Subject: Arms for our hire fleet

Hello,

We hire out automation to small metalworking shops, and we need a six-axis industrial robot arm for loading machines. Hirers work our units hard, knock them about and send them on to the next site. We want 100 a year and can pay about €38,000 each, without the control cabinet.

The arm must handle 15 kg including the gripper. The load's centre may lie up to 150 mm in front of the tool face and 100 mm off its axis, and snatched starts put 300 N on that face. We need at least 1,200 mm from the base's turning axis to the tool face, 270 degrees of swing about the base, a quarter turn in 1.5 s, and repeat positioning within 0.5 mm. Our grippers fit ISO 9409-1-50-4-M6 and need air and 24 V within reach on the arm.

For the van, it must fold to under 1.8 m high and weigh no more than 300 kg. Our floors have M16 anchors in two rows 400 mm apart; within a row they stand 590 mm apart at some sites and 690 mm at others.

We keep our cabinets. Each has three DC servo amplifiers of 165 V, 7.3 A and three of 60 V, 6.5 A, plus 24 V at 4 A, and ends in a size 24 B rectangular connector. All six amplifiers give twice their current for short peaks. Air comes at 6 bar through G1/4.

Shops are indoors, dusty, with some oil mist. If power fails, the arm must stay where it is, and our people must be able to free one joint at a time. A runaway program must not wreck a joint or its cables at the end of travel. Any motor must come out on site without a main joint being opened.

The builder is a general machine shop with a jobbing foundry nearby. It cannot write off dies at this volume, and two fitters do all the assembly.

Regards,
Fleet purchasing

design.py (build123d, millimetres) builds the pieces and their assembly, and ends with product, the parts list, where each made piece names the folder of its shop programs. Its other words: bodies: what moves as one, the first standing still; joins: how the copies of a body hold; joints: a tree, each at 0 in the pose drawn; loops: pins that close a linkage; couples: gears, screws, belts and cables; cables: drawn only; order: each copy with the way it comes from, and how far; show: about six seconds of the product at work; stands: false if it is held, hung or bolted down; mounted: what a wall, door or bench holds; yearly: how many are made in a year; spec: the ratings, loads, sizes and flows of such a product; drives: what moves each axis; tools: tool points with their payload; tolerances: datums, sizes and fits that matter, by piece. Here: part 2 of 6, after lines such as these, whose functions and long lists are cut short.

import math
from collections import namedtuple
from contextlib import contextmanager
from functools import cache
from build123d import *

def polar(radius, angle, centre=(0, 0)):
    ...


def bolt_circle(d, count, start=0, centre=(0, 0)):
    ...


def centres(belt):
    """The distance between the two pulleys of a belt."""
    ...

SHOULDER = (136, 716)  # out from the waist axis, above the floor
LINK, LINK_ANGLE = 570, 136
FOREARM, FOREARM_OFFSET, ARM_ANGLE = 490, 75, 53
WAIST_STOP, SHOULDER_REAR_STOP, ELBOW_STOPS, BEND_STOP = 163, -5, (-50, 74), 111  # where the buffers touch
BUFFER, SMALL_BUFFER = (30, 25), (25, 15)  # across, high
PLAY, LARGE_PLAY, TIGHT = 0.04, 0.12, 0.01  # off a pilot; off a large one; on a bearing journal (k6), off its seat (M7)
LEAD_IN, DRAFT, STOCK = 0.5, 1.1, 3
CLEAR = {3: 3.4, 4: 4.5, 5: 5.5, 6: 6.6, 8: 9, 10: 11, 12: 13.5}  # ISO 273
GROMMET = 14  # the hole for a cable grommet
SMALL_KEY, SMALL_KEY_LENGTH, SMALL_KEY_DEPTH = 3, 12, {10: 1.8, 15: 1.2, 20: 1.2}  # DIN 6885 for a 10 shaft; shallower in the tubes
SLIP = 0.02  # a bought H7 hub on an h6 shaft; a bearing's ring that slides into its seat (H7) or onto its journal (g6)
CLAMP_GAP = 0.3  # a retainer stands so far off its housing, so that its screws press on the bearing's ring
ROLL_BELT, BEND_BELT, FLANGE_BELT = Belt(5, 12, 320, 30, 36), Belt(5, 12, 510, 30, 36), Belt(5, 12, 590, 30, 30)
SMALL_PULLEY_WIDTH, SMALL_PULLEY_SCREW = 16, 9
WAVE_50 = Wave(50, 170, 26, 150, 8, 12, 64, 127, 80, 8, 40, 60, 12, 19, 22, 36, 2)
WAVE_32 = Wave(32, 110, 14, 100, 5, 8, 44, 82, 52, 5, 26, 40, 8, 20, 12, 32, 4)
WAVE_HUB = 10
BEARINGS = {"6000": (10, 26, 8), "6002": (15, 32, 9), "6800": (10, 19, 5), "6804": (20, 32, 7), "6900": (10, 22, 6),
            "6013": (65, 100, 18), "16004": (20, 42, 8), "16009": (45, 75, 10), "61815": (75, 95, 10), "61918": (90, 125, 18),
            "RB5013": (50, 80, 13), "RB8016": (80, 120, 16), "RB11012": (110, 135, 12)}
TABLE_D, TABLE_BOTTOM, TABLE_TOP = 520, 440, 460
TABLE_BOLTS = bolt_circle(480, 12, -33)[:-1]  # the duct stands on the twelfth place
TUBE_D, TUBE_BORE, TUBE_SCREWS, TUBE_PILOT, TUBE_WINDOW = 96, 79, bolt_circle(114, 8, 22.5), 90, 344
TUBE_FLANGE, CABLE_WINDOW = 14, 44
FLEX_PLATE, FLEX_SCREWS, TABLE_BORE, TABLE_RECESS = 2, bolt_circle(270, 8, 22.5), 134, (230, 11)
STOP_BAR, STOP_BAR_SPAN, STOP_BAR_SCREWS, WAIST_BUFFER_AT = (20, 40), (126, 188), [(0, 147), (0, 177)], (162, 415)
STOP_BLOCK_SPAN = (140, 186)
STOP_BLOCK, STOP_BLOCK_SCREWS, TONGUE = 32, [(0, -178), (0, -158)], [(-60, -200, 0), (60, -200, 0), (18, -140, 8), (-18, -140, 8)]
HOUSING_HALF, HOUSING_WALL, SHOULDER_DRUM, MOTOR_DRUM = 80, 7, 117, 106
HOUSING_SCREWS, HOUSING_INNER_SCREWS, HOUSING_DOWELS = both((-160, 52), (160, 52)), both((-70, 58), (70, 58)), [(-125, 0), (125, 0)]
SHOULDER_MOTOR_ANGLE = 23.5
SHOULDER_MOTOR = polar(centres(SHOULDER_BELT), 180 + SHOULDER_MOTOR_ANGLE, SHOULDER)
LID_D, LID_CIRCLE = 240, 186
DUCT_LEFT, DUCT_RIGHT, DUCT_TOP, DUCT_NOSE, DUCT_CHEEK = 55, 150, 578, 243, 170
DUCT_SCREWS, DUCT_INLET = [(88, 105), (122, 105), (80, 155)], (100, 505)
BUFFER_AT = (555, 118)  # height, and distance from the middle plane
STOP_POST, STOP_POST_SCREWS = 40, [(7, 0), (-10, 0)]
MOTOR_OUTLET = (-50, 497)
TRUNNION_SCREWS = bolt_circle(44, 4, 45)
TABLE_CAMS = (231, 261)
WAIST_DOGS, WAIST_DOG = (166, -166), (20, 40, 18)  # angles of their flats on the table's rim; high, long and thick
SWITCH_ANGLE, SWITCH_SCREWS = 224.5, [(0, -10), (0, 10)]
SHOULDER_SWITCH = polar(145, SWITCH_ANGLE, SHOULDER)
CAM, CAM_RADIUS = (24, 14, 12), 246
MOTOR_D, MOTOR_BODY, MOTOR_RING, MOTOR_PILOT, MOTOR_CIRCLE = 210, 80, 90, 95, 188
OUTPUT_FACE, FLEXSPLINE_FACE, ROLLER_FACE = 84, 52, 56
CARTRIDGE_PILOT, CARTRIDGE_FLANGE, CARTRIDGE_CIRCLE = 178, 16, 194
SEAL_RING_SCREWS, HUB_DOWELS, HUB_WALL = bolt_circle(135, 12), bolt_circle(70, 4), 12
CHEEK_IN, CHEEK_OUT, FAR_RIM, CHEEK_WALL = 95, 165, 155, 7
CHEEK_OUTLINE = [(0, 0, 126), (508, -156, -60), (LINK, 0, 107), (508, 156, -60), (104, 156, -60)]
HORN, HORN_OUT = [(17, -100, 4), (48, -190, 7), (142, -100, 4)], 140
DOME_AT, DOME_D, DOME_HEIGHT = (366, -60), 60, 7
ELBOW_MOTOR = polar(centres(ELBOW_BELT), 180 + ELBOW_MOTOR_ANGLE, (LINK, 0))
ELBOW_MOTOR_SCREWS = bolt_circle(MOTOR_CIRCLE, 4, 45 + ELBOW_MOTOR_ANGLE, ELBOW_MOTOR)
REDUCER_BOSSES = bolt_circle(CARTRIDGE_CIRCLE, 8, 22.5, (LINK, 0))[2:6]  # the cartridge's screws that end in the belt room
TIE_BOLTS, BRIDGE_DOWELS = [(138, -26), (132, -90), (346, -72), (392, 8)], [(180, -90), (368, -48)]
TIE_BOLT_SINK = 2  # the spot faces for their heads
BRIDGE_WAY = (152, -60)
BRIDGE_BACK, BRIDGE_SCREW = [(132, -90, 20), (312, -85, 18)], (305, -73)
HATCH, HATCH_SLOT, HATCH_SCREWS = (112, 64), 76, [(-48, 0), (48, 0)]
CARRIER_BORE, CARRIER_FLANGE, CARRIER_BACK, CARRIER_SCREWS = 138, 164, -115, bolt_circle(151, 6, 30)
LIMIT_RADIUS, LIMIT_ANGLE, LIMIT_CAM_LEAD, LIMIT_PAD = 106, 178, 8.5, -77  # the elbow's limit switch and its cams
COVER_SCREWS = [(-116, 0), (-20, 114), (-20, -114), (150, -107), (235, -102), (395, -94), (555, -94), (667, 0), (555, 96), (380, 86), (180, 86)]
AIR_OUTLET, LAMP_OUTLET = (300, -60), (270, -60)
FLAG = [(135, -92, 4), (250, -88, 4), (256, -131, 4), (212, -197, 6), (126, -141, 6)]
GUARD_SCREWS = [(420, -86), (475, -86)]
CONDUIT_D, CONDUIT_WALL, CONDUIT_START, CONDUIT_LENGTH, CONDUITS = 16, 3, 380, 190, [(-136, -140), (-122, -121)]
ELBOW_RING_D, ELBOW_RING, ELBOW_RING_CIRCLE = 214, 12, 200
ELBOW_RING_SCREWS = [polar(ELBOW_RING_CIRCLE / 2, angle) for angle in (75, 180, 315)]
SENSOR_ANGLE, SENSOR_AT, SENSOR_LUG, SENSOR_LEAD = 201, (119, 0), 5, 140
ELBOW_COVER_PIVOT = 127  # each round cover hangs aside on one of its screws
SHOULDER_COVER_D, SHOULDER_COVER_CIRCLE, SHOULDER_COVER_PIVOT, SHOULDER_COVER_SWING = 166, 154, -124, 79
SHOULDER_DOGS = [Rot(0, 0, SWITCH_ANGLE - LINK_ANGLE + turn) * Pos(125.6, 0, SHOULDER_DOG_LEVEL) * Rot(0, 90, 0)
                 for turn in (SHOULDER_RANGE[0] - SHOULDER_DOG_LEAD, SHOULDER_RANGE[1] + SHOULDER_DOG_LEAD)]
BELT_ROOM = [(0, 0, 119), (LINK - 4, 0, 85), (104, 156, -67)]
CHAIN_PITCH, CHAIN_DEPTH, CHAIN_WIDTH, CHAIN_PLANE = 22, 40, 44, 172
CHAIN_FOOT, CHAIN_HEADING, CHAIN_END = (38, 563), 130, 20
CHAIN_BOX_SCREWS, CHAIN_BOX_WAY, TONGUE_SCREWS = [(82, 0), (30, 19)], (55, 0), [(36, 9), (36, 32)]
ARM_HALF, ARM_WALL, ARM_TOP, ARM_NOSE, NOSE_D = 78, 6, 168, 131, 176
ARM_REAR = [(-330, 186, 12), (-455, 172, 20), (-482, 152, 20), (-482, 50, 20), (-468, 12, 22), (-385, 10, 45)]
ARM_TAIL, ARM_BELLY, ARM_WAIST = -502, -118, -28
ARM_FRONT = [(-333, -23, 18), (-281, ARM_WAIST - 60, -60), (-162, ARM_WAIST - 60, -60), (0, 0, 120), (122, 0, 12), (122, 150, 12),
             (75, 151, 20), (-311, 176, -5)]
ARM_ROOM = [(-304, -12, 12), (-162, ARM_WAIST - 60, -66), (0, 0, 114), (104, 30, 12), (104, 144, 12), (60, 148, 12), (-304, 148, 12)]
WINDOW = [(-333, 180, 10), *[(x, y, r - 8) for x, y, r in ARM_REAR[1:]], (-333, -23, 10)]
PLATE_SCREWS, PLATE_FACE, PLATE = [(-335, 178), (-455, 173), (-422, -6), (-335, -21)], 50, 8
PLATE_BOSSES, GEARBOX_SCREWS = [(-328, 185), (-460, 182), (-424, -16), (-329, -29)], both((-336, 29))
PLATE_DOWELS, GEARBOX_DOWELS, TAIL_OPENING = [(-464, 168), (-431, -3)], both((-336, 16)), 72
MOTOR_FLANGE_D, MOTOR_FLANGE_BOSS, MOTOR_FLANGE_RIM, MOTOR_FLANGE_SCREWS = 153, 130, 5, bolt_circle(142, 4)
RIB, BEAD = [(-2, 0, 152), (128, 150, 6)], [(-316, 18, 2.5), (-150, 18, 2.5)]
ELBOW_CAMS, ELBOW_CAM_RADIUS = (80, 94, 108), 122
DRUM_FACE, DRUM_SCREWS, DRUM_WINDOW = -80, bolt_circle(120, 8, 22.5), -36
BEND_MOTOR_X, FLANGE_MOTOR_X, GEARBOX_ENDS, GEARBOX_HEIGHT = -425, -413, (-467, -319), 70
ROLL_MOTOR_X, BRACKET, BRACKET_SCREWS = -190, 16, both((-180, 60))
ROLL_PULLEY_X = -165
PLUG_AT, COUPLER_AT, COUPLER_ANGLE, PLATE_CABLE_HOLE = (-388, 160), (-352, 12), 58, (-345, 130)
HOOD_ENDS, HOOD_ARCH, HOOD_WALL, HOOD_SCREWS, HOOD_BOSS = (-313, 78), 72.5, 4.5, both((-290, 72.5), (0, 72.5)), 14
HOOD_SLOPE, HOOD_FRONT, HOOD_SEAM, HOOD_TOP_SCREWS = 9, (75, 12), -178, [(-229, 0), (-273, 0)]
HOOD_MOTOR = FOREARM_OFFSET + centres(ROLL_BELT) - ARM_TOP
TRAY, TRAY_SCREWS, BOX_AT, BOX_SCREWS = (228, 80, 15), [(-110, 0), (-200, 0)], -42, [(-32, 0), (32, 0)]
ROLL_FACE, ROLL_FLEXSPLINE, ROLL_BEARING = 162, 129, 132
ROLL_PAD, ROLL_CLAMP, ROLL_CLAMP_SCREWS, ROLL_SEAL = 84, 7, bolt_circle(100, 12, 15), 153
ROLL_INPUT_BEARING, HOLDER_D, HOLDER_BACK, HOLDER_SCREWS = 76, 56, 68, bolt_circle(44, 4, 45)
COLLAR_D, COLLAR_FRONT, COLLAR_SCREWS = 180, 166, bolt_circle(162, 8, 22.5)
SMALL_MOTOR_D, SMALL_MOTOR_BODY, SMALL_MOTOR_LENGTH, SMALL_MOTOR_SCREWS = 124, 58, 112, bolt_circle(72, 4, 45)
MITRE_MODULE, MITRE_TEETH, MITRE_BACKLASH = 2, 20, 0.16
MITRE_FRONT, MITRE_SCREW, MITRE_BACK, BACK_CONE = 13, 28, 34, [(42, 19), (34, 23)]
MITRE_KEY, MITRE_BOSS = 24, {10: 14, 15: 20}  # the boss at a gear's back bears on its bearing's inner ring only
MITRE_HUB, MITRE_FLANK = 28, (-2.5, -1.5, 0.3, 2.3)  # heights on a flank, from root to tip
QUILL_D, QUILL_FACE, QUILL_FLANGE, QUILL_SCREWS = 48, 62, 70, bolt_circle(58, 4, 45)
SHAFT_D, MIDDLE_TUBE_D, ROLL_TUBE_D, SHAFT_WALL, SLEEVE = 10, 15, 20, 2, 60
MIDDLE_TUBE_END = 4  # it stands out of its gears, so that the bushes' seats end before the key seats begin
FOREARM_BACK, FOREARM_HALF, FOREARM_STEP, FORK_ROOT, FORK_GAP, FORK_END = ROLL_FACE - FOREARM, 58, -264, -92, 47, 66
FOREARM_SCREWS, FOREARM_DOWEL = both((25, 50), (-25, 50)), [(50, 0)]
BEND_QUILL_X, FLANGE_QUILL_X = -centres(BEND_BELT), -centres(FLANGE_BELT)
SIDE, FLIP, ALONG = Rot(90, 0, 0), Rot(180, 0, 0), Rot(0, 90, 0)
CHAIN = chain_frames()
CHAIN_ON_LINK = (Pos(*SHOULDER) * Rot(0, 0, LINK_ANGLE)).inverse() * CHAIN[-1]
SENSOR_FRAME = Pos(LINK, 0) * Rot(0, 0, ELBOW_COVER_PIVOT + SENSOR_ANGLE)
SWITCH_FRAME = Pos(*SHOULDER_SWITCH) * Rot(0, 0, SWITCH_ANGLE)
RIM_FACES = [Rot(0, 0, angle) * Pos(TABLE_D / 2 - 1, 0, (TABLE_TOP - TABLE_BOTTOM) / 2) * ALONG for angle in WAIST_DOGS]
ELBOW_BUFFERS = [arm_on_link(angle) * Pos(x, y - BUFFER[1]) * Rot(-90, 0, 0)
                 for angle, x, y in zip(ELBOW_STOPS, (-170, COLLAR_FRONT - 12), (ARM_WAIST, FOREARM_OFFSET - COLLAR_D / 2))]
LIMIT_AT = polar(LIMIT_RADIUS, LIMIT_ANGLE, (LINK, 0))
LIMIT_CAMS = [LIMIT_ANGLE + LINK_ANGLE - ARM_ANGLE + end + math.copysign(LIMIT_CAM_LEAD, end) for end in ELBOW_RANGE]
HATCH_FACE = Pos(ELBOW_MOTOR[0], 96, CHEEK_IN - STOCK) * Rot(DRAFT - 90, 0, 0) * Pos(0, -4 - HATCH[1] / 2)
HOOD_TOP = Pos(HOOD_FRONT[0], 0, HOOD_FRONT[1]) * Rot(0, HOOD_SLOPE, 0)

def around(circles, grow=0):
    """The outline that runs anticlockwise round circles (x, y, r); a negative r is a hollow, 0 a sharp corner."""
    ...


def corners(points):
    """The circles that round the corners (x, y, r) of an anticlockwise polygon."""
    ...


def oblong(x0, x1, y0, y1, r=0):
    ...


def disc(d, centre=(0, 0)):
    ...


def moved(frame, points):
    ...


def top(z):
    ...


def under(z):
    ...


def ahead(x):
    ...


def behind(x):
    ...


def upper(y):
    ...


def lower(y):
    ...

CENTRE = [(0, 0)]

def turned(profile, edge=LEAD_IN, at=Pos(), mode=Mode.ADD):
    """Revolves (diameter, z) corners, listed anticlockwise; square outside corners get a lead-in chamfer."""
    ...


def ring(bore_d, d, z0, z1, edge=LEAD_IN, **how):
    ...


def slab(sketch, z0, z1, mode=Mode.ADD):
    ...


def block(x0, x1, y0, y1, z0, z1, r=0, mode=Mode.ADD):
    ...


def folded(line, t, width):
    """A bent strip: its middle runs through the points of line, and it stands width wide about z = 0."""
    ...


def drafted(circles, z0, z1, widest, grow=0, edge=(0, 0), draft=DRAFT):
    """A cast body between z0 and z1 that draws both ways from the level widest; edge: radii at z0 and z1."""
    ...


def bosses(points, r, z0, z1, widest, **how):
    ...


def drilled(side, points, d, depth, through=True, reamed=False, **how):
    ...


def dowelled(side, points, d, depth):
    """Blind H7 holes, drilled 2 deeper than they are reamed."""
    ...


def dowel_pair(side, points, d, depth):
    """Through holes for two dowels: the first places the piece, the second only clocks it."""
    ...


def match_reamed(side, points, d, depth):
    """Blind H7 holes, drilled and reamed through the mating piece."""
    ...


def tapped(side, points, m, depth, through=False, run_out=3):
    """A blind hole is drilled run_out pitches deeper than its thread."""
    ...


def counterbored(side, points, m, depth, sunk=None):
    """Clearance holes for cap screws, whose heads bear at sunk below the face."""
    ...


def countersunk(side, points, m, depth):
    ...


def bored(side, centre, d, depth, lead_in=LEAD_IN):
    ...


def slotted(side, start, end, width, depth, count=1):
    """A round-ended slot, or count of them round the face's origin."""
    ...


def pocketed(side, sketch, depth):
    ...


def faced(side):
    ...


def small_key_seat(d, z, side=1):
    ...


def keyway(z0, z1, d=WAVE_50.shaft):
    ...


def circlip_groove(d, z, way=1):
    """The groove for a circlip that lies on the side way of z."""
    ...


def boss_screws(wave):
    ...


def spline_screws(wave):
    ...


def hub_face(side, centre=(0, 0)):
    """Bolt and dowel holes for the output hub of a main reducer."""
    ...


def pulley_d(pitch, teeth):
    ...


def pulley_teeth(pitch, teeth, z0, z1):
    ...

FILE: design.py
def make_table():
    t, post = TABLE_TOP - TABLE_BOTTOM, Pos(DUCT_RIGHT - STOP_POST / 2, BUFFER_AT[1])
    recess_d, recess = TABLE_RECESS
    with BuildPart() as part:
        with BuildSketch(mode=Mode.PRIVATE) as outline:
            Circle(TABLE_D / 2)
            for face in RIM_FACES:
                split(bisect_by=Plane(face), keep=Keep.BOTTOM)
        slab(outline.sketch, 0, t)
        bored(under(0), (0, 0), recess_d, recess, lead_in=0)
        bored(under(recess), (0, 0), TABLE_BORE, t - recess, lead_in=0)
        drilled(under(0), TABLE_BOLTS, CLEAR[12], t)
        drilled(top(t), HOUSING_SCREWS + HOUSING_INNER_SCREWS + moved(post, STOP_POST_SCREWS), CLEAR[10], t)
        drilled(under(0), [(x, -y) for x, y in DUCT_SCREWS], CLEAR[8], t)
        dowelled(top(t), HOUSING_DOWELS, 8, 13)
        for face in RIM_FACES:
            tapped((Plane(face), 1), CENTRE, 6, 12)
        tapped(under(0), FLEX_SCREWS, 6, 12)
        tapped(under(0), STOP_BAR_SCREWS, 10, t, through=True)
        tapped(top(t), [polar(CAM_RADIUS, angle) for angle in TABLE_CAMS], 4, 9)
    return part.part


def make_waist_dog():
    high, long, thick = WAIST_DOG
    with BuildPart() as part:
        block(-high / 2, high / 2, -long / 2, long / 2, 0, thick)
        counterbored(top(thick), CENTRE, 6, thick, 8)
    return part.part


def make_stop_bar():
    half, height = STOP_BAR[0] / 2, STOP_BAR[1]
    with BuildPart() as part:  # hangs under the table, inside the slewing ring, with a buffer on each side
        block(-half, half, *STOP_BAR_SPAN, TABLE_BOTTOM - height, TABLE_BOTTOM)
        counterbored(under(TABLE_BOTTOM - height), STOP_BAR_SCREWS, 10, height)
        tapped(ahead(half), [WAIST_BUFFER_AT], 8, STOP_BAR[0], through=True)
    return part.part


def make_stop_block():
    tip = STOP_BAR[0] / 2 + BUFFER[1]
    face = moved(Rot(0, 0, WAIST_STOP), [(-tip, r) for r in STOP_BLOCK_SPAN])
    with BuildPart() as part:  # the waist's fixed stop
        slab(around(corners([(x, y, 3) for x, y in face] + [(-x, y, 3) for x, y in face[::-1]])), 0, STOP_BLOCK)
        counterbored(top(STOP_BLOCK), STOP_BLOCK_SCREWS, 10, STOP_BLOCK)
    return part.part


HOUSING_OUTLINE = [(-190, TABLE_TOP + 13, 16), (202, TABLE_TOP + 13, 16), (258, 600, -40), (*SHOULDER, SHOULDER_DRUM), (-128, 902, -200),
                   (*SHOULDER_MOTOR, MOTOR_DRUM)]
SHOULDER_MOUNT = OUTPUT_FACE - CHEEK_IN


@cache
def shoulder_housing_body():
    """Built with y up and z toward the motor."""
    return drafted(HOUSING_OUTLINE, -HOUSING_HALF - STOCK, HOUSING_HALF + STOCK, 0, edge=(8, 8))


@cache
def shoulder_housing_core():
    reach = HOUSING_HALF + 30
    with BuildPart() as core:
        add(drafted(HOUSING_OUTLINE, 8 - HOUSING_HALF, HOUSING_HALF - 12, 0, -HOUSING_WALL, edge=(4, 4)))
        add(drafted(oblong(-300, 300, 400, TABLE_TOP + 15, 10), -reach, 0, -reach), mode=Mode.SUBTRACT)
        add(drafted(oblong(-300, 300, 400, TABLE_TOP + 15, 10), 0, reach, reach), mode=Mode.SUBTRACT)
        add(bosses([SHOULDER], SHOULDER_DRUM + 1, -reach, SHOULDER_MOUNT + 14, -reach), mode=Mode.SUBTRACT)
        add(bosses([SHOULDER], 109.5, -reach, SHOULDER_MOUNT - STOCK, 0))
        add(bosses([SHOULDER], CARTRIDGE_PILOT / 2 - STOCK, -20, 10, 0))
        add(bosses([SHOULDER_MOTOR], 87, -reach, -60, -60, draft=3))
        add(bosses([SHOULDER_MOTOR], MOTOR_PILOT / 2 + 5, 60, reach, 60, draft=3))
        add(bosses([DUCT_INLET], 21, 60, reach, 60, draft=3))
        ring(0, 70, -TABLE_TOP - 25, 30 - TABLE_TOP, 0, at=SIDE)
    return core.part


def make_shoulder_housing():
    with BuildPart() as part:
        add(shoulder_housing_body())
        add(shoulder_housing_core(), mode=Mode.SUBTRACT)
        for side in (top(HOUSING_HALF), under(-HOUSING_HALF), lower(TABLE_TOP)):
            faced(side)
        bored(under(SHOULDER_MOUNT - STOCK), SHOULDER, 213, STOCK, lead_in=0)
        bored(under(SHOULDER_MOUNT), SHOULDER, CARTRIDGE_PILOT, 14, lead_in=0)
        tapped(under(SHOULDER_MOUNT), bolt_circle(CARTRIDGE_CIRCLE, 8, 22.5, SHOULDER), 8, 14, through=True)
        tapped(under(-HOUSING_HALF), bolt_circle(LID_CIRCLE, 4, 0, SHOULDER_MOTOR), 5, 9, through=True)
        tapped(top(HOUSING_HALF), moved(Pos(*SHOULDER), TRUNNION_SCREWS), 8, 12, through=True)
        tapped(top(HOUSING_HALF), bolt_circle(MOTOR_CIRCLE, 4, SHOULDER_MOTOR_ANGLE, SHOULDER_MOTOR), 8, 20, through=True)
        tapped(top(HOUSING_HALF), moved(SWITCH_FRAME, SWITCH_SCREWS), 4, 12, through=True)
        drilled(top(HOUSING_HALF), [SHOULDER_SWITCH], 8, 12)
        drilled(under(-HOUSING_HALF), [MOTOR_OUTLET], GROMMET, 8)
        tapped(lower(TABLE_TOP), HOUSING_SCREWS + HOUSING_INNER_SCREWS, 10, 16, through=True)
        dowel_pair(lower(TABLE_TOP), HOUSING_DOWELS, 8, 14)
    return part.part


def make_belt_lid():
    with BuildPart() as part:
        slab(disc(LID_D), 0, 3)
        drilled(top(3), bolt_circle(LID_CIRCLE, 4), CLEAR[5], 3)
    return part.part


def duct_slope(inset):
    return Plane((DUCT_RIGHT, 0, DUCT_CHEEK), z_dir=(DUCT_NOSE - DUCT_CHEEK, 0, DUCT_RIGHT - DUCT_LEFT - 12)).offset(-inset)


@cache
def cable_duct_body():
    """Built like the shoulder housing; the spout at its left takes the cable chain."""
    back = HOUSING_HALF - STOCK
    spout = [(*p, 4) for p in moved(CHAIN[0], [(-CHAIN_END + 4, 25), (-90, 25), (-45, -30), (-CHAIN_END + 4, -30)])]
    with BuildPart() as body:
        add(drafted(oblong(DUCT_LEFT - 2, DUCT_RIGHT + 1, TABLE_TOP - 6, DUCT_TOP + 2, 6), back, DUCT_NOSE, back))
        add(drafted(corners(spout), back, CHAIN_PLANE + CHAIN_WIDTH, back))
        split(bisect_by=duct_slope(0), keep=Keep.BOTTOM)
    return body.part


@cache
def cable_duct_core():
    with BuildPart() as core:
        add(drafted(oblong(DUCT_LEFT + 6, DUCT_RIGHT - 11, TABLE_TOP + 13, DUCT_TOP - 6, 8), 0, DUCT_NOSE - 20, HOUSING_HALF - STOCK))
        add(drafted(corners([(*p, 4) for p in moved(CHAIN[0], [(-27, 15), (-105, 15), (-70, -22), (-27, -22)])]), 0, CHAIN_PLANE + CHAIN_WIDTH - 7, HOUSING_HALF - STOCK))
        split(bisect_by=duct_slope(HOUSING_WALL), keep=Keep.BOTTOM)
    return core.part


def make_cable_duct():
    front = CHAIN_PLANE + CHAIN_WIDTH
    with BuildPart() as part:
        add(cable_duct_body())
        add(cable_duct_core(), mode=Mode.SUBTRACT)
        faced(under(HOUSING_HALF + 0.2))
        faced(lower(TABLE_TOP))
        slotted(top(DUCT_NOSE), *moved(CHAIN[0], [(9 - CHAIN_END, 40), (9 - CHAIN_END, -40)]), 18, DUCT_NOSE - CHAIN_PLANE + 1)
        slotted(top(front), *moved(CHAIN[0], [(0, CHAIN_DEPTH / 2 + 9), (-43, CHAIN_DEPTH / 2 + 9)]), 18, CHAIN_WIDTH + 1)
        drilled((Plane(CHAIN[0] * Pos(-CHAIN_END, 0, front - CHAIN_WIDTH / 2) * ALONG), 1), CENTRE, 24, 11)
        tongue = Plane(CHAIN[0] * Pos(0, CHAIN_DEPTH / 2, CHAIN_PLANE) * SIDE), -1
        tapped(tongue, [(-x, z) for x, z in TONGUE_SCREWS], 4, 10, through=True)
        tapped(lower(TABLE_TOP), DUCT_SCREWS, 8, 16, through=True)
        bored(ahead(DUCT_RIGHT + 1), BUFFER_AT, 34, 2, lead_in=0)
        tapped(ahead(DUCT_RIGHT - 1), [BUFFER_AT], 8, 12, through=True)
    return part.part


def make_stop_post():
    half = STOP_POST / 2
    with BuildPart() as part:
        block(-half, half, -half, half, 0, DUCT_TOP - TABLE_TOP)
        tapped(under(0), STOP_POST_SCREWS, 10, 18)
        for side in (ahead(half), behind(-half)):
            tapped(side, [(0, BUFFER_AT[0] - TABLE_TOP)], 8, 12)
    return part.part


def make_trip_cam():
    with BuildPart() as part:
        block(-CAM[0] / 2, CAM[0] / 2, -CAM[1] / 2, CAM[1] / 2, 0, CAM[2])
        counterbored(top(CAM[2]), CENTRE, 4, CAM[2], 6)
    return part.part


def make_trunnion():
    with BuildPart() as part:  # it has no pilot: its bearing centres it before it is screwed tight
        turned([(0, HOUSING_HALF), (99, HOUSING_HALF), (99, 86), (75, 90), (75, 130), (65 + TIGHT, 130), (65 + TIGHT, 148), (0, 148)])
        counterbored(top(148), TRUNNION_SCREWS, 8, 148 - HOUSING_HALF, 10)
        tapped(top(148), CENTRE, 8, 18)
    return part.part


def make_trunnion_cap():
    with BuildPart() as part:
        turned([(9, 148), (75, 148), (75, 149), (97, 149), (97, 152), (70, 152), (66, 155), (30, 157), (26, 162), (14, 162), (14, 153), (9, 153)])
    return part.part


# ================================================================ Link arm
CHEEK_SEATS = [((0, 0), SHOULDER_COVER_D + 2), ((LINK, 0), ELBOW_RING_D + 1)]  # cast high, to stand on


def cheek_dome(inset):
    """The dome on the near cheek's side, or its hollow, inset under the skin."""
    ball = (DOME_D**2 / 4 + DOME_HEIGHT**2) / (2 * DOME_HEIGHT)
    with BuildPart() as dome:
        with Locations((*DOME_AT, CHEEK_OUT + DOME_HEIGHT - ball)):
            Sphere(ball - inset)
        split(bisect_by=Plane.XY.offset(CHEEK_OUT - inset - 1))
    return dome.part


@cache
def near_cheek_body():
    face = CHEEK_IN - STOCK
    with BuildPart() as body:
        add(drafted(CHEEK_OUTLINE, face, CHEEK_OUT, face, edge=(0, 3)))
        add(drafted(corners(HORN), face, HORN_OUT, face, edge=(0, 2)))
        for centre, d in CHEEK_SEATS:
            add(bosses([centre], d / 2 - 1.5, CHEEK_OUT - 4, CHEEK_OUT + DOME_HEIGHT + 1, face))
        add(cheek_dome(0))
    return body.part


@cache
def near_cheek_core():
    floor, roof = CHEEK_IN + CHEEK_WALL, CHEEK_OUT - CHEEK_WALL
    with BuildPart() as core:  # the belt room
        add(drafted(BELT_ROOM, floor, roof, floor, edge=(3, 3)))
        add(cheek_dome(CHEEK_WALL))
        add(bosses(CENTRE, 58, floor - 1, roof + 1, roof), mode=Mode.SUBTRACT)
        add(bosses(TIE_BOLTS, 13, floor - 1, floor + 14, floor), mode=Mode.SUBTRACT)
        add(bosses(ELBOW_MOTOR_SCREWS + REDUCER_BOSSES, 12, floor - 1, floor + 15, floor), mode=Mode.SUBTRACT)
        add(bosses(moved(CHAIN_ON_LINK, CHAIN_BOX_SCREWS), 8, floor - 1, roof + 1, roof), mode=Mode.SUBTRACT)
        add(bosses([(LINK, 0)], CARTRIDGE_PILOT / 2 - 2, CHEEK_IN - 30, CHEEK_OUT + 25, floor))
        add(bosses([ELBOW_MOTOR], MOTOR_PILOT / 2 + 4, CHEEK_IN - 30, floor + 5, floor + 5, draft=3))
        add(bosses([(-10, 86)], 18, CHEEK_IN - 30, floor + 5, floor + 5, draft=3))
    return core.part


@cache
def near_cheek_hub_core():
    return drafted([(0, 0, 46)], CHEEK_IN - 30, CHEEK_OUT + 25, CHEEK_IN - STOCK)


def make_near_cheek():
    inner, outer, elbow = under(CHEEK_IN), top(CHEEK_OUT), (LINK, 0)
    with BuildPart() as part:
        add(near_cheek_body())
        add([near_cheek_core(), near_cheek_hub_core()], mode=Mode.SUBTRACT)
        faced(inner)
        bored(inner, elbow, CARTRIDGE_PILOT, 27)
        tapped(inner, bolt_circle(CARTRIDGE_CIRCLE, 8, 22.5, elbow), 8, 16)
        tapped(inner, ELBOW_MOTOR_SCREWS, 8, 20.5)
        pocketed(inner, Pos(*ELBOW_MOTOR) * around(oblong(-HATCH_SLOT / 2, HATCH_SLOT / 2, 20, 90, 9)), 60)  # the motor's pulley slides out here
        tapped((Plane(HATCH_FACE), 1), HATCH_SCREWS, 4, 10, through=True)
        tapped(inner, TIE_BOLTS, 12, 21, through=True)
        dowel_pair(inner, BRIDGE_DOWELS, 8, 8)
        tapped(inner, GUARD_SCREWS, 4, 9)
        drilled(inner, [BRIDGE_WAY], 25, CHEEK_WALL)
        counterbored(inner, moved(CHAIN_ON_LINK, CHAIN_BOX_SCREWS), 6, CHEEK_OUT - CHEEK_IN, 10)
        for centre, d in CHEEK_SEATS:
            bored(top(CHEEK_OUT + DOME_HEIGHT + 1), centre, d, DOME_HEIGHT + 1, lead_in=0)
        bored(outer, (0, 0), 100 - TIGHT, 36)
        bored(outer, elbow, ELBOW_RING_D + 1, 2, lead_in=0)
        bored(top(CHEEK_OUT - 2), elbow, CARTRIDGE_PILOT, 5)
        tapped(top(CHEEK_OUT - 2), moved(Pos(*elbow) * Rot(0, 0, ELBOW_COVER_PIVOT), ELBOW_RING_SCREWS), 5, 13)
        tapped(outer, bolt_circle(SHOULDER_COVER_CIRCLE, 3, SHOULDER_COVER_PIVOT), 5, CHEEK_WALL, through=True)
        drilled(outer, moved(CHAIN_ON_LINK, [CHAIN_BOX_WAY]), 25, CHEEK_WALL)
        for face in SHOULDER_DOGS:
            tapped((Plane(face), 1), CENTRE, 6, CHEEK_WALL + 1, through=True)
        drilled((Plane(SENSOR_FRAME * Pos(107, 0, SENSOR_LEAD) * ALONG), 1), CENTRE, 5, 22)
    return part.part


def make_belt_hatch():
    with BuildPart() as part:
        block(-HATCH[0] / 2, HATCH[0] / 2, -HATCH[1] / 2, HATCH[1] / 2, 0, 2, 5)
        drilled(top(2), HATCH_SCREWS, CLEAR[4], 2)
    return part.part


def rear_horn():
    """The far cheek's second horn, drawn as it stands against the buffer at the back of the stop post."""
    x, z = DUCT_RIGHT - STOP_POST - BUFFER[1] - SHOULDER[0], BUFFER_AT[0] - SHOULDER[1]
    outline = moved(Rot(0, 0, SHOULDER_REAR_STOP - LINK_ANGLE), [(x, -100), (x - 50, -55), (x - 20, z - 18), (x, z - 18)])
    return corners([(*p, 4) for p in outline])


@cache
def far_cheek_body():
    face, floor, rim = STOCK - CHEEK_IN, -CHEEK_IN - CHEEK_WALL, -FAR_RIM - STOCK
    with BuildPart() as body:  # an open tray that carries the harness
        add(drafted(CHEEK_OUTLINE, rim, face, face))
        for horn in (corners(HORN), rear_horn()):
            add(drafted(horn, -HORN_OUT, face, face, edge=(2, 0)))
        add(drafted(CHEEK_OUTLINE, rim - 1, floor, rim - 1, -CHEEK_WALL, edge=(0, 3), draft=1.5), mode=Mode.SUBTRACT)
        add(bosses(COVER_SCREWS, 8, rim, floor + 1, floor, draft=1.5))
        add(bosses(TIE_BOLTS, 12, -CHEEK_IN - HUB_WALL, floor + 1, floor + 1, draft=3))
        add(bosses(CENTRE, 60, -CHEEK_IN - HUB_WALL - 2, floor + 1, floor + 1, draft=10))
        add(bosses([(LINK, 0)], CARRIER_FLANGE / 2 + 1, -CHEEK_IN - HUB_WALL - 2, floor + 1, floor + 1, draft=3))
        add(bosses([(LINK, 0)], CARRIER_BORE / 2 - STOCK, -CHEEK_IN - 24, face + 1, -CHEEK_IN - 24, draft=2), mode=Mode.SUBTRACT)
        for angle in (50, 135, 225, 300):
            add(drafted([(*polar(56, angle), 3.5), (*polar(119, angle), 3.5)], floor - 20, floor + 1, floor + 1, draft=2))
    return body.part


def make_far_cheek():
    inner = top(-CHEEK_IN)
    with BuildPart() as part:
        add(far_cheek_body())
        faced(inner)
        faced(under(-FAR_RIM))
        bored(under(-CHEEK_IN - HUB_WALL - 2), (0, 0), 84, 2, lead_in=0)
        for bolt in TIE_BOLTS:
            bored(under(-CHEEK_IN - HUB_WALL), bolt, 20, TIE_BOLT_SINK, lead_in=0)
        bored(inner, (0, 0), WAVE_50.bore, HUB_WALL)
        hub_face(inner)
        bored(under(-CHEEK_IN - HUB_WALL - 2), (LINK, 0), CARRIER_FLANGE + 4, 2, lead_in=0)
        bored(inner, (LINK, 0), CARRIER_BORE, HUB_WALL)
        tapped(inner, moved(Pos(LINK, 0), CARRIER_SCREWS), 6, HUB_WALL, through=True)
        tapped(inner, [LIMIT_AT], 5, CHEEK_WALL, through=True)
        drilled(inner, TIE_BOLTS, CLEAR[12], HUB_WALL)
        dowel_pair(inner, BRIDGE_DOWELS, 8, 8)
        drilled(inner, [BRIDGE_WAY, ELBOW_MOTOR], 25, CHEEK_WALL)
        drilled(inner, ELBOW_MOTOR_SCREWS[2:], 17, CHEEK_WALL)  # the motor's screws under the bridge come out here
        tapped(under(-FAR_RIM), COVER_SCREWS, 5, 12)
    return part.part


def make_bearing_carrier():
    seat, face = BEARINGS["61918"][1] - TIGHT, -CHEEK_IN - HUB_WALL
    with BuildPart() as part:  # it floats 0.5 each way: its bearing centres it before it is screwed tight
        turned([(seat, CARRIER_BACK), (CARRIER_FLANGE, CARRIER_BACK), (CARRIER_FLANGE, face), (CARRIER_BORE - 1, face), (CARRIER_BORE - 1, -CHEEK_IN),
                (seat, -CHEEK_IN)])
        drilled(under(CARRIER_BACK), CARRIER_SCREWS, CLEAR[6], face - CARRIER_BACK)
    return part.part


def buffer_seats():
    """The corners of the two seats on the bridge's lug."""
    return [p for face in ELBOW_BUFFERS[::-1] for p in moved(face, [(19, 0), (-19, 0)])]


@cache
def bridge_body():
    rear_low, _, front_top, front_low = TIE_BOLTS
    outline = [(*rear_low, 16), *BRIDGE_BACK, (*front_top, 15), (370, -50, 12), (*front_low, 15), (*ELBOW_MOTOR, -108)]
    with BuildPart() as body:
        add(drafted(outline, -CHEEK_IN - STOCK, CHEEK_IN + STOCK, 0))
        add(drafted(corners([(*p, 2) for p in [*buffer_seats(), (380, 8), (376, -34)]]), -19, 19, 0))  # the lug for the elbow's buffers
    return body.part

def bridge_screw_face():
    (x0, y0, r0), (x1, y1, r1) = BRIDGE_BACK
    slant = math.degrees(math.atan2(y1 - y0, x1 - x0) + math.asin((r0 - r1) / math.dist((x0, y0), (x1, y1))))
    return Pos(x1, y1) * Rot(0, 0, slant) * Pos(0, -r1) * Rot(90 + DRAFT, 0, 0) * Pos(BRIDGE_SCREW[0] - x1, BRIDGE_SCREW[1])


@cache
def bridge_core():
    return drafted([(*BRIDGE_WAY, 21)], -CHEEK_IN - 30, CHEEK_IN + 30, 0)


def make_bridge():
    with BuildPart() as part:  # arches over the elbow motor
        add(bridge_body())
        add(bridge_core(), mode=Mode.SUBTRACT)
        for side in (top(CHEEK_IN), under(-CHEEK_IN)):
            faced(side)
            drilled(side, TIE_BOLTS, CLEAR[12], CHEEK_IN + 1, through=False)
            dowelled(side, BRIDGE_DOWELS, 8, 13)
        for face in ELBOW_BUFFERS:
            tapped((Plane(face), 1), CENTRE, 8, 12)
        tapped((Plane(bridge_screw_face()), 1), CENTRE, 8, 23, through=True)
    return part.part


def make_cheek_cover():
    with BuildPart() as part:
        slab(around(CHEEK_OUTLINE, -1.5), 0, 2)
        drilled(top(2), COVER_SCREWS, CLEAR[5], 2)
        drilled(top(2), [AIR_OUTLET, LAMP_OUTLET], GROMMET, 2)
    return part.part


def make_flag_plate():
    with BuildPart() as part:
        slab(around(corners(FLAG)), 0, 3)
        drilled(top(3), COVER_SCREWS[3:5], CLEAR[5], 3)
        drilled(top(3), [(196, -175)], 6.6, 3)
    return part.part


def make_finger_guard():
    with BuildPart() as part:
        slab(around(corners([(402, -76, 3), (396, -108, 8), (455, -128, 150), (522, -106, 4), (490, -76, 3)])), 0, 3)
        countersunk(under(0), GUARD_SCREWS, 4, 3)
    return part.part


def make_conduit_bracket():
    """Built with x across the link, y as on the link and z along it."""
    back = FAR_RIM + 2
    with BuildPart() as part:
        slab(around(corners([(109, -148, 5), (back + 8, -148, 5), (back + 8, -84, 2), (back, -84, 1), (back, -110, 3.5), (109, -110, 5)])), 0, 16)
        for (y, z), side in zip(CONDUITS, (upper(-110), lower(-148))):
            bored(top(16), (-z, y), CONDUIT_D + 0.2, 16)
            tapped(side, [(-z, 8)], 4, 19, through=True)
        drilled(ahead(back + 8), [(COVER_SCREWS[5][1], 8)], CLEAR[5], 8)
    return part.part


def make_conduit():
    with BuildPart() as part:
        ring(CONDUIT_D - 2 * CONDUIT_WALL, CONDUIT_D, 0, CONDUIT_LENGTH, 0)
    return part.part


def make_chain_box():
    front = CHAIN_PLANE + CHAIN_WIDTH + 2
    with BuildPart() as part:
        slab(around([(CHAIN_END, -24, 0), (68, 0, 24), (CHAIN_END, 24, 0)]), CHEEK_OUT, front)
        pocketed(under(CHEEK_OUT), around([(0, 0, 13), (58, 0, 13)]), front - CHEEK_OUT - 4)
        tapped(under(CHEEK_OUT), CHAIN_BOX_SCREWS, 6, 12)
        tapped(lower(-24), [(x, CHAIN_PLANE + z) for x, z in TONGUE_SCREWS], 4, 11, through=True)
    return part.part


def make_elbow_ring():
    pilot = CARTRIDGE_PILOT - LARGE_PLAY
    with BuildPart() as part:
        turned([(166, -4), (pilot, -4), (pilot, 0), (ELBOW_RING_D, 0), (ELBOW_RING_D, ELBOW_RING), (188, ELBOW_RING), (188, 8), (172, 8), (172, 1), (166, 1)])
        counterbored(top(ELBOW_RING), ELBOW_RING_SCREWS, 5, ELBOW_RING, 7)
        tapped(top(ELBOW_RING), bolt_circle(ELBOW_RING_CIRCLE + 2, 3), 5, ELBOW_RING, through=True)
        pocketed(top(ELBOW_RING), Rot(0, 0, SENSOR_ANGLE) * around(oblong(80, 116, -12.4, 22.4, 5)), SENSOR_LUG + 0.3)  # the cover shuts over the sensor lug
        tapped(top(ELBOW_RING - SENSOR_LUG - 0.3), [polar(101, SENSOR_ANGLE)], 5, ELBOW_RING - SENSOR_LUG - 0.3, through=True)
    return part.part


def make_elbow_shield():
    with BuildPart() as part:
        turned([(101, 1), (172 - LARGE_PLAY, 1), (172 - LARGE_PLAY, 6), (116, 6), (112, 8), (105, 8), (105, 3), (101, 3)])
    return part.part


def make_elbow_hub_cap():
    with BuildPart() as part:
        turned([(6.6, 0), (44, 0), (44, 12), (95, 12), (95, 21), (62, 21), (62, 23), (40, 23), (40, 25), (20, 25), (20, 18), (6.6, 18)])
        drilled(top(21), bolt_circle(78, 3), 5, 5, through=False)  # a pin spanner holds it while its screw is tightened
    return part.part


def make_sensor_lug():
    with BuildPart() as part:
        slab(around(corners([(93, -12, 2), (128, -12, 3), (128, 6, 3), (104, 22, 2), (93, 22, 2)])), 0, SENSOR_LUG)
        countersunk(top(SENSOR_LUG), [(101, 0)], 5, SENSOR_LUG)
        tapped(top(SENSOR_LUG), [SENSOR_AT], 8, SENSOR_LUG, through=True)
    return part.part


ELBOW_COVER = [(0, 0), (41, 0), (45, 2.5), (52, 2.6), (56, 5), (69, 5.1), (75, 9), (ELBOW_RING_D / 2, 9)]  # inside face: radius, depth


def make_elbow_cover():
    with BuildPart() as part:
        with BuildSketch(Plane.XZ):
            Polygon(*[(r, z - 1) for r, z in ELBOW_COVER], *ELBOW_COVER[::-1], align=None)
        revolve()
        drilled(under(ELBOW_COVER[-1][1] - 1), bolt_circle(ELBOW_RING_CIRCLE + 2, 3), CLEAR[5], 1)
    return part.part


def round_cover(d, circle, screw):
    with BuildPart() as part:
        slab(disc(d), 0, 2)
        drilled(top(2), bolt_circle(circle, 3), CLEAR[screw], 2)
    return part.part


def make_shoulder_cover():
    return round_cover(SHOULDER_COVER_D, SHOULDER_COVER_CIRCLE, 5)


# ================================================================ Upper arm
@cache
def arm_housing_body():
    roll_axis = Pos(0, FOREARM_OFFSET) * ALONG
    with BuildPart() as body:
        with BuildPart():  # the rib that guards the elbow's cams
            add(drafted(RIB, ARM_HALF - 2, ARM_HALF + 12, ARM_HALF - 2, 2, edge=(0, 3), draft=5))
            add(drafted(RIB, ARM_HALF - 3, ARM_HALF + 13, ARM_HALF + 13, -5, draft=2), mode=Mode.SUBTRACT)
            add(drafted(oblong(-200, 124, -4, 200, 6), ARM_HALF - 3, ARM_HALF + 13, ARM_HALF - 3, draft=5), mode=Mode.INTERSECT)
        add(drafted([(x - STOCK * (x - r == ARM_TAIL), y, r) for x, y, r in ARM_REAR] + ARM_FRONT, -ARM_HALF, ARM_HALF, 0, edge=(3, 3)))
        turned([(0, 96), (NOSE_D - 26, 96), (NOSE_D, 112), (NOSE_D, ARM_NOSE + STOCK), (0, ARM_NOSE + STOCK)], 0, at=roll_axis)
        add(drafted(BEAD, ARM_HALF - 1, ARM_HALF + 1.5, ARM_HALF - 1, draft=25))
        add(bosses(CENTRE, 74, DRUM_FACE - STOCK, 1 - ARM_HALF, 1 - ARM_HALF, draft=10))
        split(bisect_by=Plane.XY.offset(DRUM_FACE - STOCK))
    return body.part


@cache
def arm_housing_core():
    inside, seat, reach = ARM_HALF - ARM_WALL, PLATE_FACE + 2, ARM_HALF + 30
    with BuildPart() as core:
        add(drafted(WINDOW, -reach, reach, 0))
        add(bosses(PLATE_BOSSES, 21, -seat, 0, -seat) + bosses(PLATE_BOSSES, 21, 0, seat, seat), mode=Mode.SUBTRACT)
        add(drafted(ARM_ROOM, -inside, inside, 0, edge=(4, 4)))
        add(drafted(oblong(-345, -300, 0, 150, 8), -PLATE_FACE - 2, PLATE_FACE + 2, 0))
        add(drafted(oblong(-312, ROLL_MOTOR_X + 3, 130, ARM_TOP + 45, 4), -67.5, 67.5, 0))
        add(drafted(oblong(-220, 40, 135, ARM_TOP + 35, 6), -50, 50, 0))
        add(bosses(CENTRE, 72, -inside - 1, DRUM_FACE + 16, -inside - 1, draft=10), mode=Mode.SUBTRACT)
        add(bosses(CENTRE, 108, 60, reach, 60, draft=2))
        add(bosses(CENTRE, 47.5, -reach, -55, -55, draft=2))
        for d, start, end in ((140, 90, ARM_NOSE + 45), (TAIL_OPENING - 2 * STOCK, ARM_TAIL - 30, ARM_TAIL + 20)):
            ring(0, d, start, end, 0, at=Pos(0, FOREARM_OFFSET) * ALONG)
    return core.part


def make_arm_housing():
    with BuildPart() as part:
        add(arm_housing_body())
        add(arm_housing_core(), mode=Mode.SUBTRACT)
        faced(under(DRUM_FACE))
        bored(under(DRUM_FACE), (0, 0), 100, 16)
        tapped(under(DRUM_FACE), DRUM_SCREWS, 8, 16, through=True)
        faced(behind(ARM_TAIL))
        bored(behind(ARM_TAIL), (FOREARM_OFFSET, 0), TAIL_OPENING, 13)  # the rear gears go in here
        faced(lower(ARM_BELLY))  # a flat to stand on
        faced(ahead(ARM_NOSE))
        bored(ahead(ARM_NOSE), (FOREARM_OFFSET, 0), 146, 10)
        tapped(ahead(ARM_NOSE), moved(Pos(FOREARM_OFFSET, 0), COLLAR_SCREWS), 5, 12)
        pocketed(upper(ARM_TOP + 4), around(oblong(-313.5, 130, -90, 90, 10)), 4)
        tapped(upper(ARM_TOP), HOOD_SCREWS, 4, 9)
        tapped(upper(ARM_TOP), BRACKET_SCREWS, 5, 10, through=True)
        for side, out in ((top, 1), (under, -1)):
            pocketed(side(out * (PLATE_FACE + 2)), around(WINDOW, -2), 2)
            tapped(side(out * PLATE_FACE), PLATE_SCREWS, 6, 14)
        match_reamed(under(-PLATE_FACE), PLATE_DOWELS, 5, 13)
        tapped(top(ARM_HALF), [polar(ELBOW_CAM_RADIUS, angle) for angle in ELBOW_CAMS], 4, ARM_WALL, through=True)
        pads = [polar(LIMIT_RADIUS, angle) for angle in LIMIT_CAMS]
        for pad in pads:
            bored(under(-ARM_HALF), pad, 30, ARM_HALF + LIMIT_PAD, lead_in=0)
        tapped(under(LIMIT_PAD), pads, 4, ARM_WALL, through=True)
    return part.part


def make_elbow_drum():
    face = CHEEK_IN - OUTPUT_FACE
    with BuildPart() as part:
        turned([(TUBE_BORE, -113), (90 + TIGHT, -113), (90 + TIGHT, -CHEEK_IN), (100, -CHEEK_IN), (100, -93), (140, -93), (140, DRUM_FACE),
                (100 - LARGE_PLAY, DRUM_FACE), (100 - LARGE_PLAY, -66), (TUBE_D, -62), (TUBE_D, face), (WAVE_50.bore, face), (WAVE_50.bore, face - HUB_WALL),
                (TUBE_BORE, face - HUB_WALL)])
        hub_face(top(face))
        counterbored(under(-93), DRUM_SCREWS, 8, 13)
        bored(behind(-TUBE_D / 2), (0, DRUM_WINDOW), CABLE_WINDOW, 18, lead_in=0)
    return part.part


def hood_shape(inset):
    """Built on its seat, z up. It arches over the roll motor and slopes down to the collar."""
    with BuildPart() as shape:
        extrude(Plane.YZ * around([(-66, -70, 16), (66, -70, 16), (61, 12, 16), (0, HOOD_MOTOR, HOOD_ARCH), (-61, 12, 16)], -inset), 400, both=True)
        add(drafted(oblong(*HOOD_ENDS, -100, 100, 10), 0, 70, 0, -inset, draft=1.5), mode=Mode.INTERSECT)
        split(bisect_by=Plane(HOOD_TOP).offset(-inset), keep=Keep.BOTTOM)
    return shape.part


@cache
def hood_body():
    with BuildPart() as body:
        add(hood_shape(-1))
        add(drafted(oblong(HOOD_SEAM - 2.5, HOOD_SEAM + 2.5, -100, 100, 2), 0, 70, 0), mode=Mode.INTERSECT)
        add(hood_shape(0))
        add(bosses(HOOD_SCREWS, 7, 0, HOOD_BOSS + 7, 0))
    return body.part


@cache
def hood_core():
    with BuildPart() as core:
        add(hood_shape(HOOD_WALL))
        add(bosses(HOOD_SCREWS, 6.9, -1, HOOD_BOSS + 6, HOOD_BOSS + 6), mode=Mode.SUBTRACT)
        add(drafted(oblong(*HOOD_ENDS, -80, 80, 10), -25, 0, 0, 12))
    return core.part


def make_hood():
    with BuildPart() as part:
        add(hood_body())
        add(hood_core(), mode=Mode.SUBTRACT)
        counterbored(top(HOOD_BOSS + 16), HOOD_SCREWS, 4, HOOD_BOSS + 16, 17)
        tapped((Plane(HOOD_TOP), 1), TRAY_SCREWS + moved(Pos(BOX_AT, 0), BOX_SCREWS), 4, HOOD_WALL, through=True)
        tapped(top(HOOD_MOTOR + HOOD_ARCH), HOOD_TOP_SCREWS, 4, HOOD_WALL + 0.5, through=True)
    return part.part


def make_tray():
    """Built with z along the arm, about its middle."""
    length, width, height = TRAY
    half = width / 2 - 1
    with BuildPart() as part:
        folded([(-half, height), (-half, 1), (half, 1), (half, height)], 2, length)
        drilled(upper(2), [(0, x + length / 2) for x, _ in TRAY_SCREWS + moved(Pos(BOX_AT, 0), BOX_SCREWS)], CLEAR[4], 2)
    return part.part


def motor_plate(motor, opening):
    slab(around(WINDOW, -3), 0, PLATE)
    slab(disc(opening, motor), 0, PLATE, Mode.SUBTRACT)
    drilled(top(PLATE), PLATE_SCREWS + moved(Pos(0, FOREARM_OFFSET), GEARBOX_SCREWS), CLEAR[6], PLATE)
    drilled(top(PLATE), [PLATE_CABLE_HOLE], GROMMET, PLATE)


def make_near_motor_plate():
    motor = (BEND_MOTOR_X, FOREARM_OFFSET)
    with BuildPart() as part:
        motor_plate(motor, QUILL_D + 1)
        countersunk(under(0), moved(Pos(*motor), SMALL_MOTOR_SCREWS), 5, PLATE)
        tapped(top(PLATE), [PLUG_AT, COUPLER_AT], 5, PLATE, through=True)
    return part.part


def make_far_motor_plate():
    motor = (FLANGE_MOTOR_X, FOREARM_OFFSET)
    with BuildPart() as part:  # its dowels put the gearbox on the roll axis
        motor_plate(motor, MOTOR_FLANGE_BOSS + 1)
        tapped(under(0), moved(Pos(*motor) * FLIP, MOTOR_FLANGE_SCREWS), 5, PLATE, through=True)
        drilled(under(0), PLATE_DOWELS + moved(Pos(0, FOREARM_OFFSET), GEARBOX_DOWELS), 5, PLATE, reamed=True)
    return part.part


def make_motor_flange():
    back, seat = PLATE_FACE + CLAMP_GAP, PLATE_FACE + PLATE
    rim = seat + MOTOR_FLANGE_RIM
    with BuildPart() as part:  # lets the far motor go on after the gears
        turned([(QUILL_D + 1, back), (MOTOR_FLANGE_BOSS, back), (MOTOR_FLANGE_BOSS, seat), (MOTOR_FLANGE_D, seat), (MOTOR_FLANGE_D, rim),
                (SMALL_MOTOR_D + 0.5, rim), (SMALL_MOTOR_D + 0.5, seat), (QUILL_D + 1, seat)])
        countersunk(under(back), SMALL_MOTOR_SCREWS, 5, seat - back)
        drilled(under(seat), MOTOR_FLANGE_SCREWS, CLEAR[5], MOTOR_FLANGE_RIM)
    return part.part


def make_plate_cap():
    with BuildPart() as part:
        turned([(5.5, 0), (46, 0), (46, 12), (42, 14), (20, 14), (20, 9), (5.5, 9)])
    return part.part


def make_gearbox():
    rear, front = GEARBOX_ENDS
    with BuildPart() as part:
        block(rear - 2, front + 2, -GEARBOX_HEIGHT / 2, GEARBOX_HEIGHT / 2, -PLATE_FACE, PLATE_FACE)
        for side in (behind(rear), ahead(front)):
            faced(side)
            bored(side, (0, 0), QUILL_D, (front - rear) / 2 + 1)
            tapped(side, QUILL_SCREWS, 4, 11)
        for side, x in ((top(PLATE_FACE), BEND_MOTOR_X), (under(-PLATE_FACE), FLANGE_MOTOR_X)):
            bored(side, (x, 0), QUILL_D, PLATE_FACE - 8)
            tapped(side, GEARBOX_SCREWS, 6, 14)
        match_reamed(under(-PLATE_FACE), GEARBOX_DOWELS, 5, 10)
        drilled(top(PLATE_FACE), [(BEND_MOTOR_X - MITRE_SCREW, 0), (FLANGE_MOTOR_X + MITRE_SCREW, 0)], 6, 28)  # reach the set screws
    return part.part


def make_tube_sleeve():
    body, face = QUILL_D - PLAY, MITRE_BACK + SLEEVE
    with BuildPart() as part:
        turned([(32 - TIGHT, MITRE_BACK), (44, MITRE_BACK), (44, face - 18), (body, face - 14), (body, face), (QUILL_FLANGE - 1, face), (QUILL_FLANGE - 1, face + 8),
                (28, face + 8), (28, MITRE_BACK + 9), (32 - TIGHT, MITRE_BACK + 9)])
        counterbored(top(face + 8), QUILL_SCREWS, 4, 8)
    return part.part


def make_shaft_cap():
    face, seat = BEND_MOTOR_X - GEARBOX_ENDS[0], BEARINGS["6000"][1] - TIGHT
    with BuildPart() as part:
        turned([(0, face + 4), (22, face + 4), (22, face), (seat, face), (seat, MITRE_BACK), (QUILL_D - PLAY, MITRE_BACK), (QUILL_D - PLAY, face),
                (QUILL_FLANGE - 1, face), (QUILL_FLANGE - 1, face + 7), (0, face + 7)])
        counterbored(top(face + 7), QUILL_SCREWS, 4, 7)
    return part.part


def mitre_flank(height, side=1):
    """A point on a tooth's flank, height above the pitch circle: the involute on the back cone of a 45 degree bevel gear."""
    cone, pressure = MITRE_MODULE * MITRE_TEETH / math.sqrt(2), math.radians(20)
    roll = math.acos(min(cone * math.cos(pressure) / (cone + height), 1))
    half = (math.pi * MITRE_MODULE + MITRE_BACKLASH) / (4 * cone) + math.tan(roll) - roll - math.tan(pressure) + pressure
    radius = (cone + height) / math.sqrt(2)
    return Vector(*polar(radius, math.degrees(side * half * math.sqrt(2))), MITRE_MODULE * MITRE_TEETH - radius)


def mitre_gap(z):
    left, right = [[mitre_flank(height, side) * z / mitre_flank(height).Z for height in MITRE_FLANK] for side in (1, -1)]
    with BuildLine(mode=Mode.PRIVATE) as line:
        Polyline(left[1], left[0], right[0], right[1])
        ThreePointArc(*right[1:])
        Polyline(right[3], (left[3] + right[3]) / 2 + Vector(1, 0, 0), left[3])
        ThreePointArc(*left[:0:-1])
    return Face(line.wire())


def mitre_gear(shaft_d):
    """A gear maker's hardened and lapped mitre gear; shim rings behind it, which set the mesh, are left out."""
    tip, rim, d, boss = mitre_flank(MITRE_MODULE), BACK_CONE[0][0], shaft_d + SLIP, MITRE_BOSS[shaft_d]
    with BuildPart() as part:
        turned([(d, MITRE_FRONT), (2 * tip.X * MITRE_FRONT / tip.Z, MITRE_FRONT), (rim, tip.Z * rim / 2 / tip.X), *BACK_CONE, (MITRE_HUB, BACK_CONE[1][1]),
                (MITRE_HUB, MITRE_BACK - 1), (boss, MITRE_BACK - 1), (boss, MITRE_BACK), (d, MITRE_BACK)], 0.2)
        gap = loft([mitre_gap(MITRE_FRONT - 1), mitre_gap(22.5)], ruled=True, mode=Mode.PRIVATE)
        with PolarLocations(0, MITRE_TEETH):
            add(gap, mode=Mode.SUBTRACT)
        keyway(MITRE_FRONT, MITRE_BACK, shaft_d)
        tapped(behind(-MITRE_HUB / 2), [(0, MITRE_SCREW)], 4, (MITRE_HUB - d) / 2 + 1, through=True)
    return part.part


def make_mitre_gear():
    return mitre_gear(SHAFT_D)


def make_tube_gear():
    return mitre_gear(MIDDLE_TUBE_D)


INNER_SHAFT_CLIPS = [(GEARBOX_ENDS[0], -1), (FOREARM + BEND_QUILL_X + MITRE_BACK, 1)]  # behind the rear bearing and the front gear


def make_inner_shaft():
    with BuildPart() as part:  # drives the bend axis
        ring(0, SHAFT_D, GEARBOX_ENDS[0] - 3, FOREARM + FORK_ROOT - 2)
        small_key_seat(SHAFT_D, BEND_MOTOR_X - MITRE_KEY)
        small_key_seat(SHAFT_D, FOREARM + BEND_QUILL_X + MITRE_KEY, side=-1)
        for z, way in INNER_SHAFT_CLIPS:
            circlip_groove(SHAFT_D, z, way)
    return part.part


MIDDLE_TUBE = (FLANGE_MOTOR_X + MIDDLE_TUBE_END, FOREARM + FLANGE_QUILL_X - MIDDLE_TUBE_END)


def hollow_shaft(d, z0, z1):
    ring(0, d, z0, z1)
    ring(0, d - 2 * SHAFT_WALL, z0, z1, 0, mode=Mode.SUBTRACT)


def make_middle_tube():
    with BuildPart() as part:  # drives the flange axis
        hollow_shaft(MIDDLE_TUBE_D, *MIDDLE_TUBE)
        for end in (under(MIDDLE_TUBE[0]), top(MIDDLE_TUBE[1])):
            dowelled(end, CENTRE, 12, 11)
        small_key_seat(MIDDLE_TUBE_D, FLANGE_MOTOR_X + MITRE_KEY)
        small_key_seat(MIDDLE_TUBE_D, FOREARM + FLANGE_QUILL_X - MITRE_KEY)
    return part.part


ROLL_GENERATOR_END = ROLL_FLEXSPLINE - WAVE_32.length + 2 + WAVE_32.cam + WAVE_HUB
ROLL_TUBE_KEYS = (ROLL_PULLEY_X + SMALL_PULLEY_WIDTH / 2 + 1, ROLL_GENERATOR_END - SMALL_KEY_LENGTH)
ROLL_TUBE_CLIPS = [(ROLL_INPUT_BEARING, -1), (ROLL_GENERATOR_END, 1)]  # the fixed bearing and the wave generator lie between them


def make_roll_tube():
    with BuildPart() as part:
        hollow_shaft(ROLL_TUBE_D, ROLL_MOTOR_X + BRACKET - 7, ROLL_GENERATOR_END + 4)
        for z in ROLL_TUBE_KEYS:
            small_key_seat(ROLL_TUBE_D, z)
        for z, way in ROLL_TUBE_CLIPS:
            circlip_groove(ROLL_TUBE_D, z, way)
    return part.part


def make_roll_bracket():
    """Built about the roll axis; it hangs by its ears from the top of the arm housing."""
    motor, ear = (0, centres(ROLL_BELT)), ARM_TOP - FOREARM_OFFSET
    half = [(22, -24, 16), (46, 50, 20), (46, ear, 4.5), (67, ear, 0), (67, ear + 10, 0), (46, ear + 10, 4.5), (32, ear + 22, 8)]
    with BuildPart() as part:
        slab(around(corners(half + [(-x, y, r) for x, y, r in half[::-1]])), 0, BRACKET)
        bored(top(BRACKET), motor, QUILL_D + 1.5, BRACKET)  # the motor shifts 0.6 each way to set its belt
        bored(top(BRACKET), (0, 0), 28, BRACKET, lead_in=0)
        bored(top(BRACKET), (0, 0), BEARINGS["6804"][1] + SLIP, 7)
        slotted(top(BRACKET), (0, 0), (0, -40), MIDDLE_TUBE_D + 3, BRACKET)  # the bracket lifts off over the middle tube
        drilled(top(BRACKET), moved(Pos(*motor), SMALL_MOTOR_SCREWS), 6.2, BRACKET)
        for screw in moved(Pos(*motor), SMALL_MOTOR_SCREWS):
            bored(top(BRACKET), screw, 10.5, 8, lead_in=0)
        drilled(upper(ear + 10), [(z, x - ROLL_MOTOR_X) for x, z in BRACKET_SCREWS], CLEAR[5], 10)
    return part.part


def small_pulley(teeth, shaft_d):
    d, bore_d = pulley_d(5, teeth), shaft_d + SLIP
    with BuildPart() as part:
        turned([(bore_d, 0), (d + 4, 0), (d + 4, 2), (d, 2), (d, SMALL_PULLEY_WIDTH), (bore_d, SMALL_PULLEY_WIDTH)], 0.3)
        pulley_teeth(5, teeth, 2, SMALL_PULLEY_WIDTH)
        keyway(0, SMALL_PULLEY_WIDTH, shaft_d)
        tapped(behind(-d / 2), [(0, SMALL_PULLEY_SCREW)], 4, (d - bore_d) / 2 + 1, through=True)
    return part.part


def make_wrist_pulley():
    return small_pulley(BEND_BELT.small, SHAFT_D)


def make_bend_pulley():
    return small_pulley(BEND_BELT.large, SHAFT_D)


def make_roll_pulley():
    return small_pulley(ROLL_BELT.large, ROLL_TUBE_D)


def make_roll_housing():
    pilot, flange, rim = 146 - LARGE_PLAY, 174 - LARGE_PLAY, 144 - CLAMP_GAP
    floor = ROLL_BEARING - ROLL_CLAMP - 1
    with BuildPart() as part:
        turned([(WAVE_32.d, 95), (118, 95), (118, 117), (136, 117), (136, 122), (pilot, 122), (pilot, ARM_NOSE), (flange, ARM_NOSE), (flange, rim), (135, rim),
                (135, ROLL_BEARING), (129, ROLL_BEARING), (129, 131), (120, 131), (120, floor), (86, floor), (86, 99), (WAVE_32.d, 99)])
        drilled(under(ARM_NOSE), COLLAR_SCREWS, CLEAR[5], 13)
        tapped(under(99), spline_screws(WAVE_32), 5, 11)
    return part.part


def make_collar():
    with BuildPart() as part:
        turned([(174, 142), (COLLAR_D, 142), (COLLAR_D, COLLAR_FRONT - 2), (COLLAR_D - 4, COLLAR_FRONT), (150, COLLAR_FRONT), (150, ROLL_SEAL),
                (129, ROLL_SEAL), (129, 144), (174, 144)])
        counterbored(top(COLLAR_FRONT), COLLAR_SCREWS, 5, 22, 10)
    return part.part


def make_roll_hub():
    pilot, pad, spigot, relief = WAVE_32.bore - PLAY, ROLL_PAD - LARGE_PLAY, QUILL_FLANGE - PLAY, ROLL_BEARING + CLAMP_GAP
    with BuildPart() as part:
        turned([(17, 124), (pilot, 124), (pilot, ROLL_FLEXSPLINE), (pad, ROLL_FLEXSPLINE), (pad, ROLL_BEARING), (89, ROLL_BEARING), (91, relief),
                (110 + TIGHT, relief), (110 + TIGHT, 144), (117, 144), (117, 145), (125, 145), (125, ROLL_FACE), (spigot, ROLL_FACE), (spigot, ROLL_FACE + 4),
                (24, ROLL_FACE + 4), (24, ROLL_FACE - 1), (17, ROLL_FACE - 1)])
        tapped(under(ROLL_FLEXSPLINE), boss_screws(WAVE_32), WAVE_32.boss_screw, 17)
        tapped(under(relief), ROLL_CLAMP_SCREWS, 4, 10)
        tapped(top(ROLL_FACE), [(z, y) for y, z in FOREARM_SCREWS], 8, 13, run_out=1.6)  # they end short of the bearing's shoulder
        dowelled(top(ROLL_FACE), [(z, y) for y, z in FOREARM_DOWEL], 6, 10)
    return part.part


def make_roll_clamp_disc():
    back = ROLL_BEARING - ROLL_CLAMP
    with BuildPart() as part:  # its heel stands on the hub, its rim presses the bearing's inner ring
        ring(ROLL_PAD, 117, back, ROLL_BEARING)
        countersunk(under(back), ROLL_CLAMP_SCREWS, 4, ROLL_CLAMP)
    return part.part
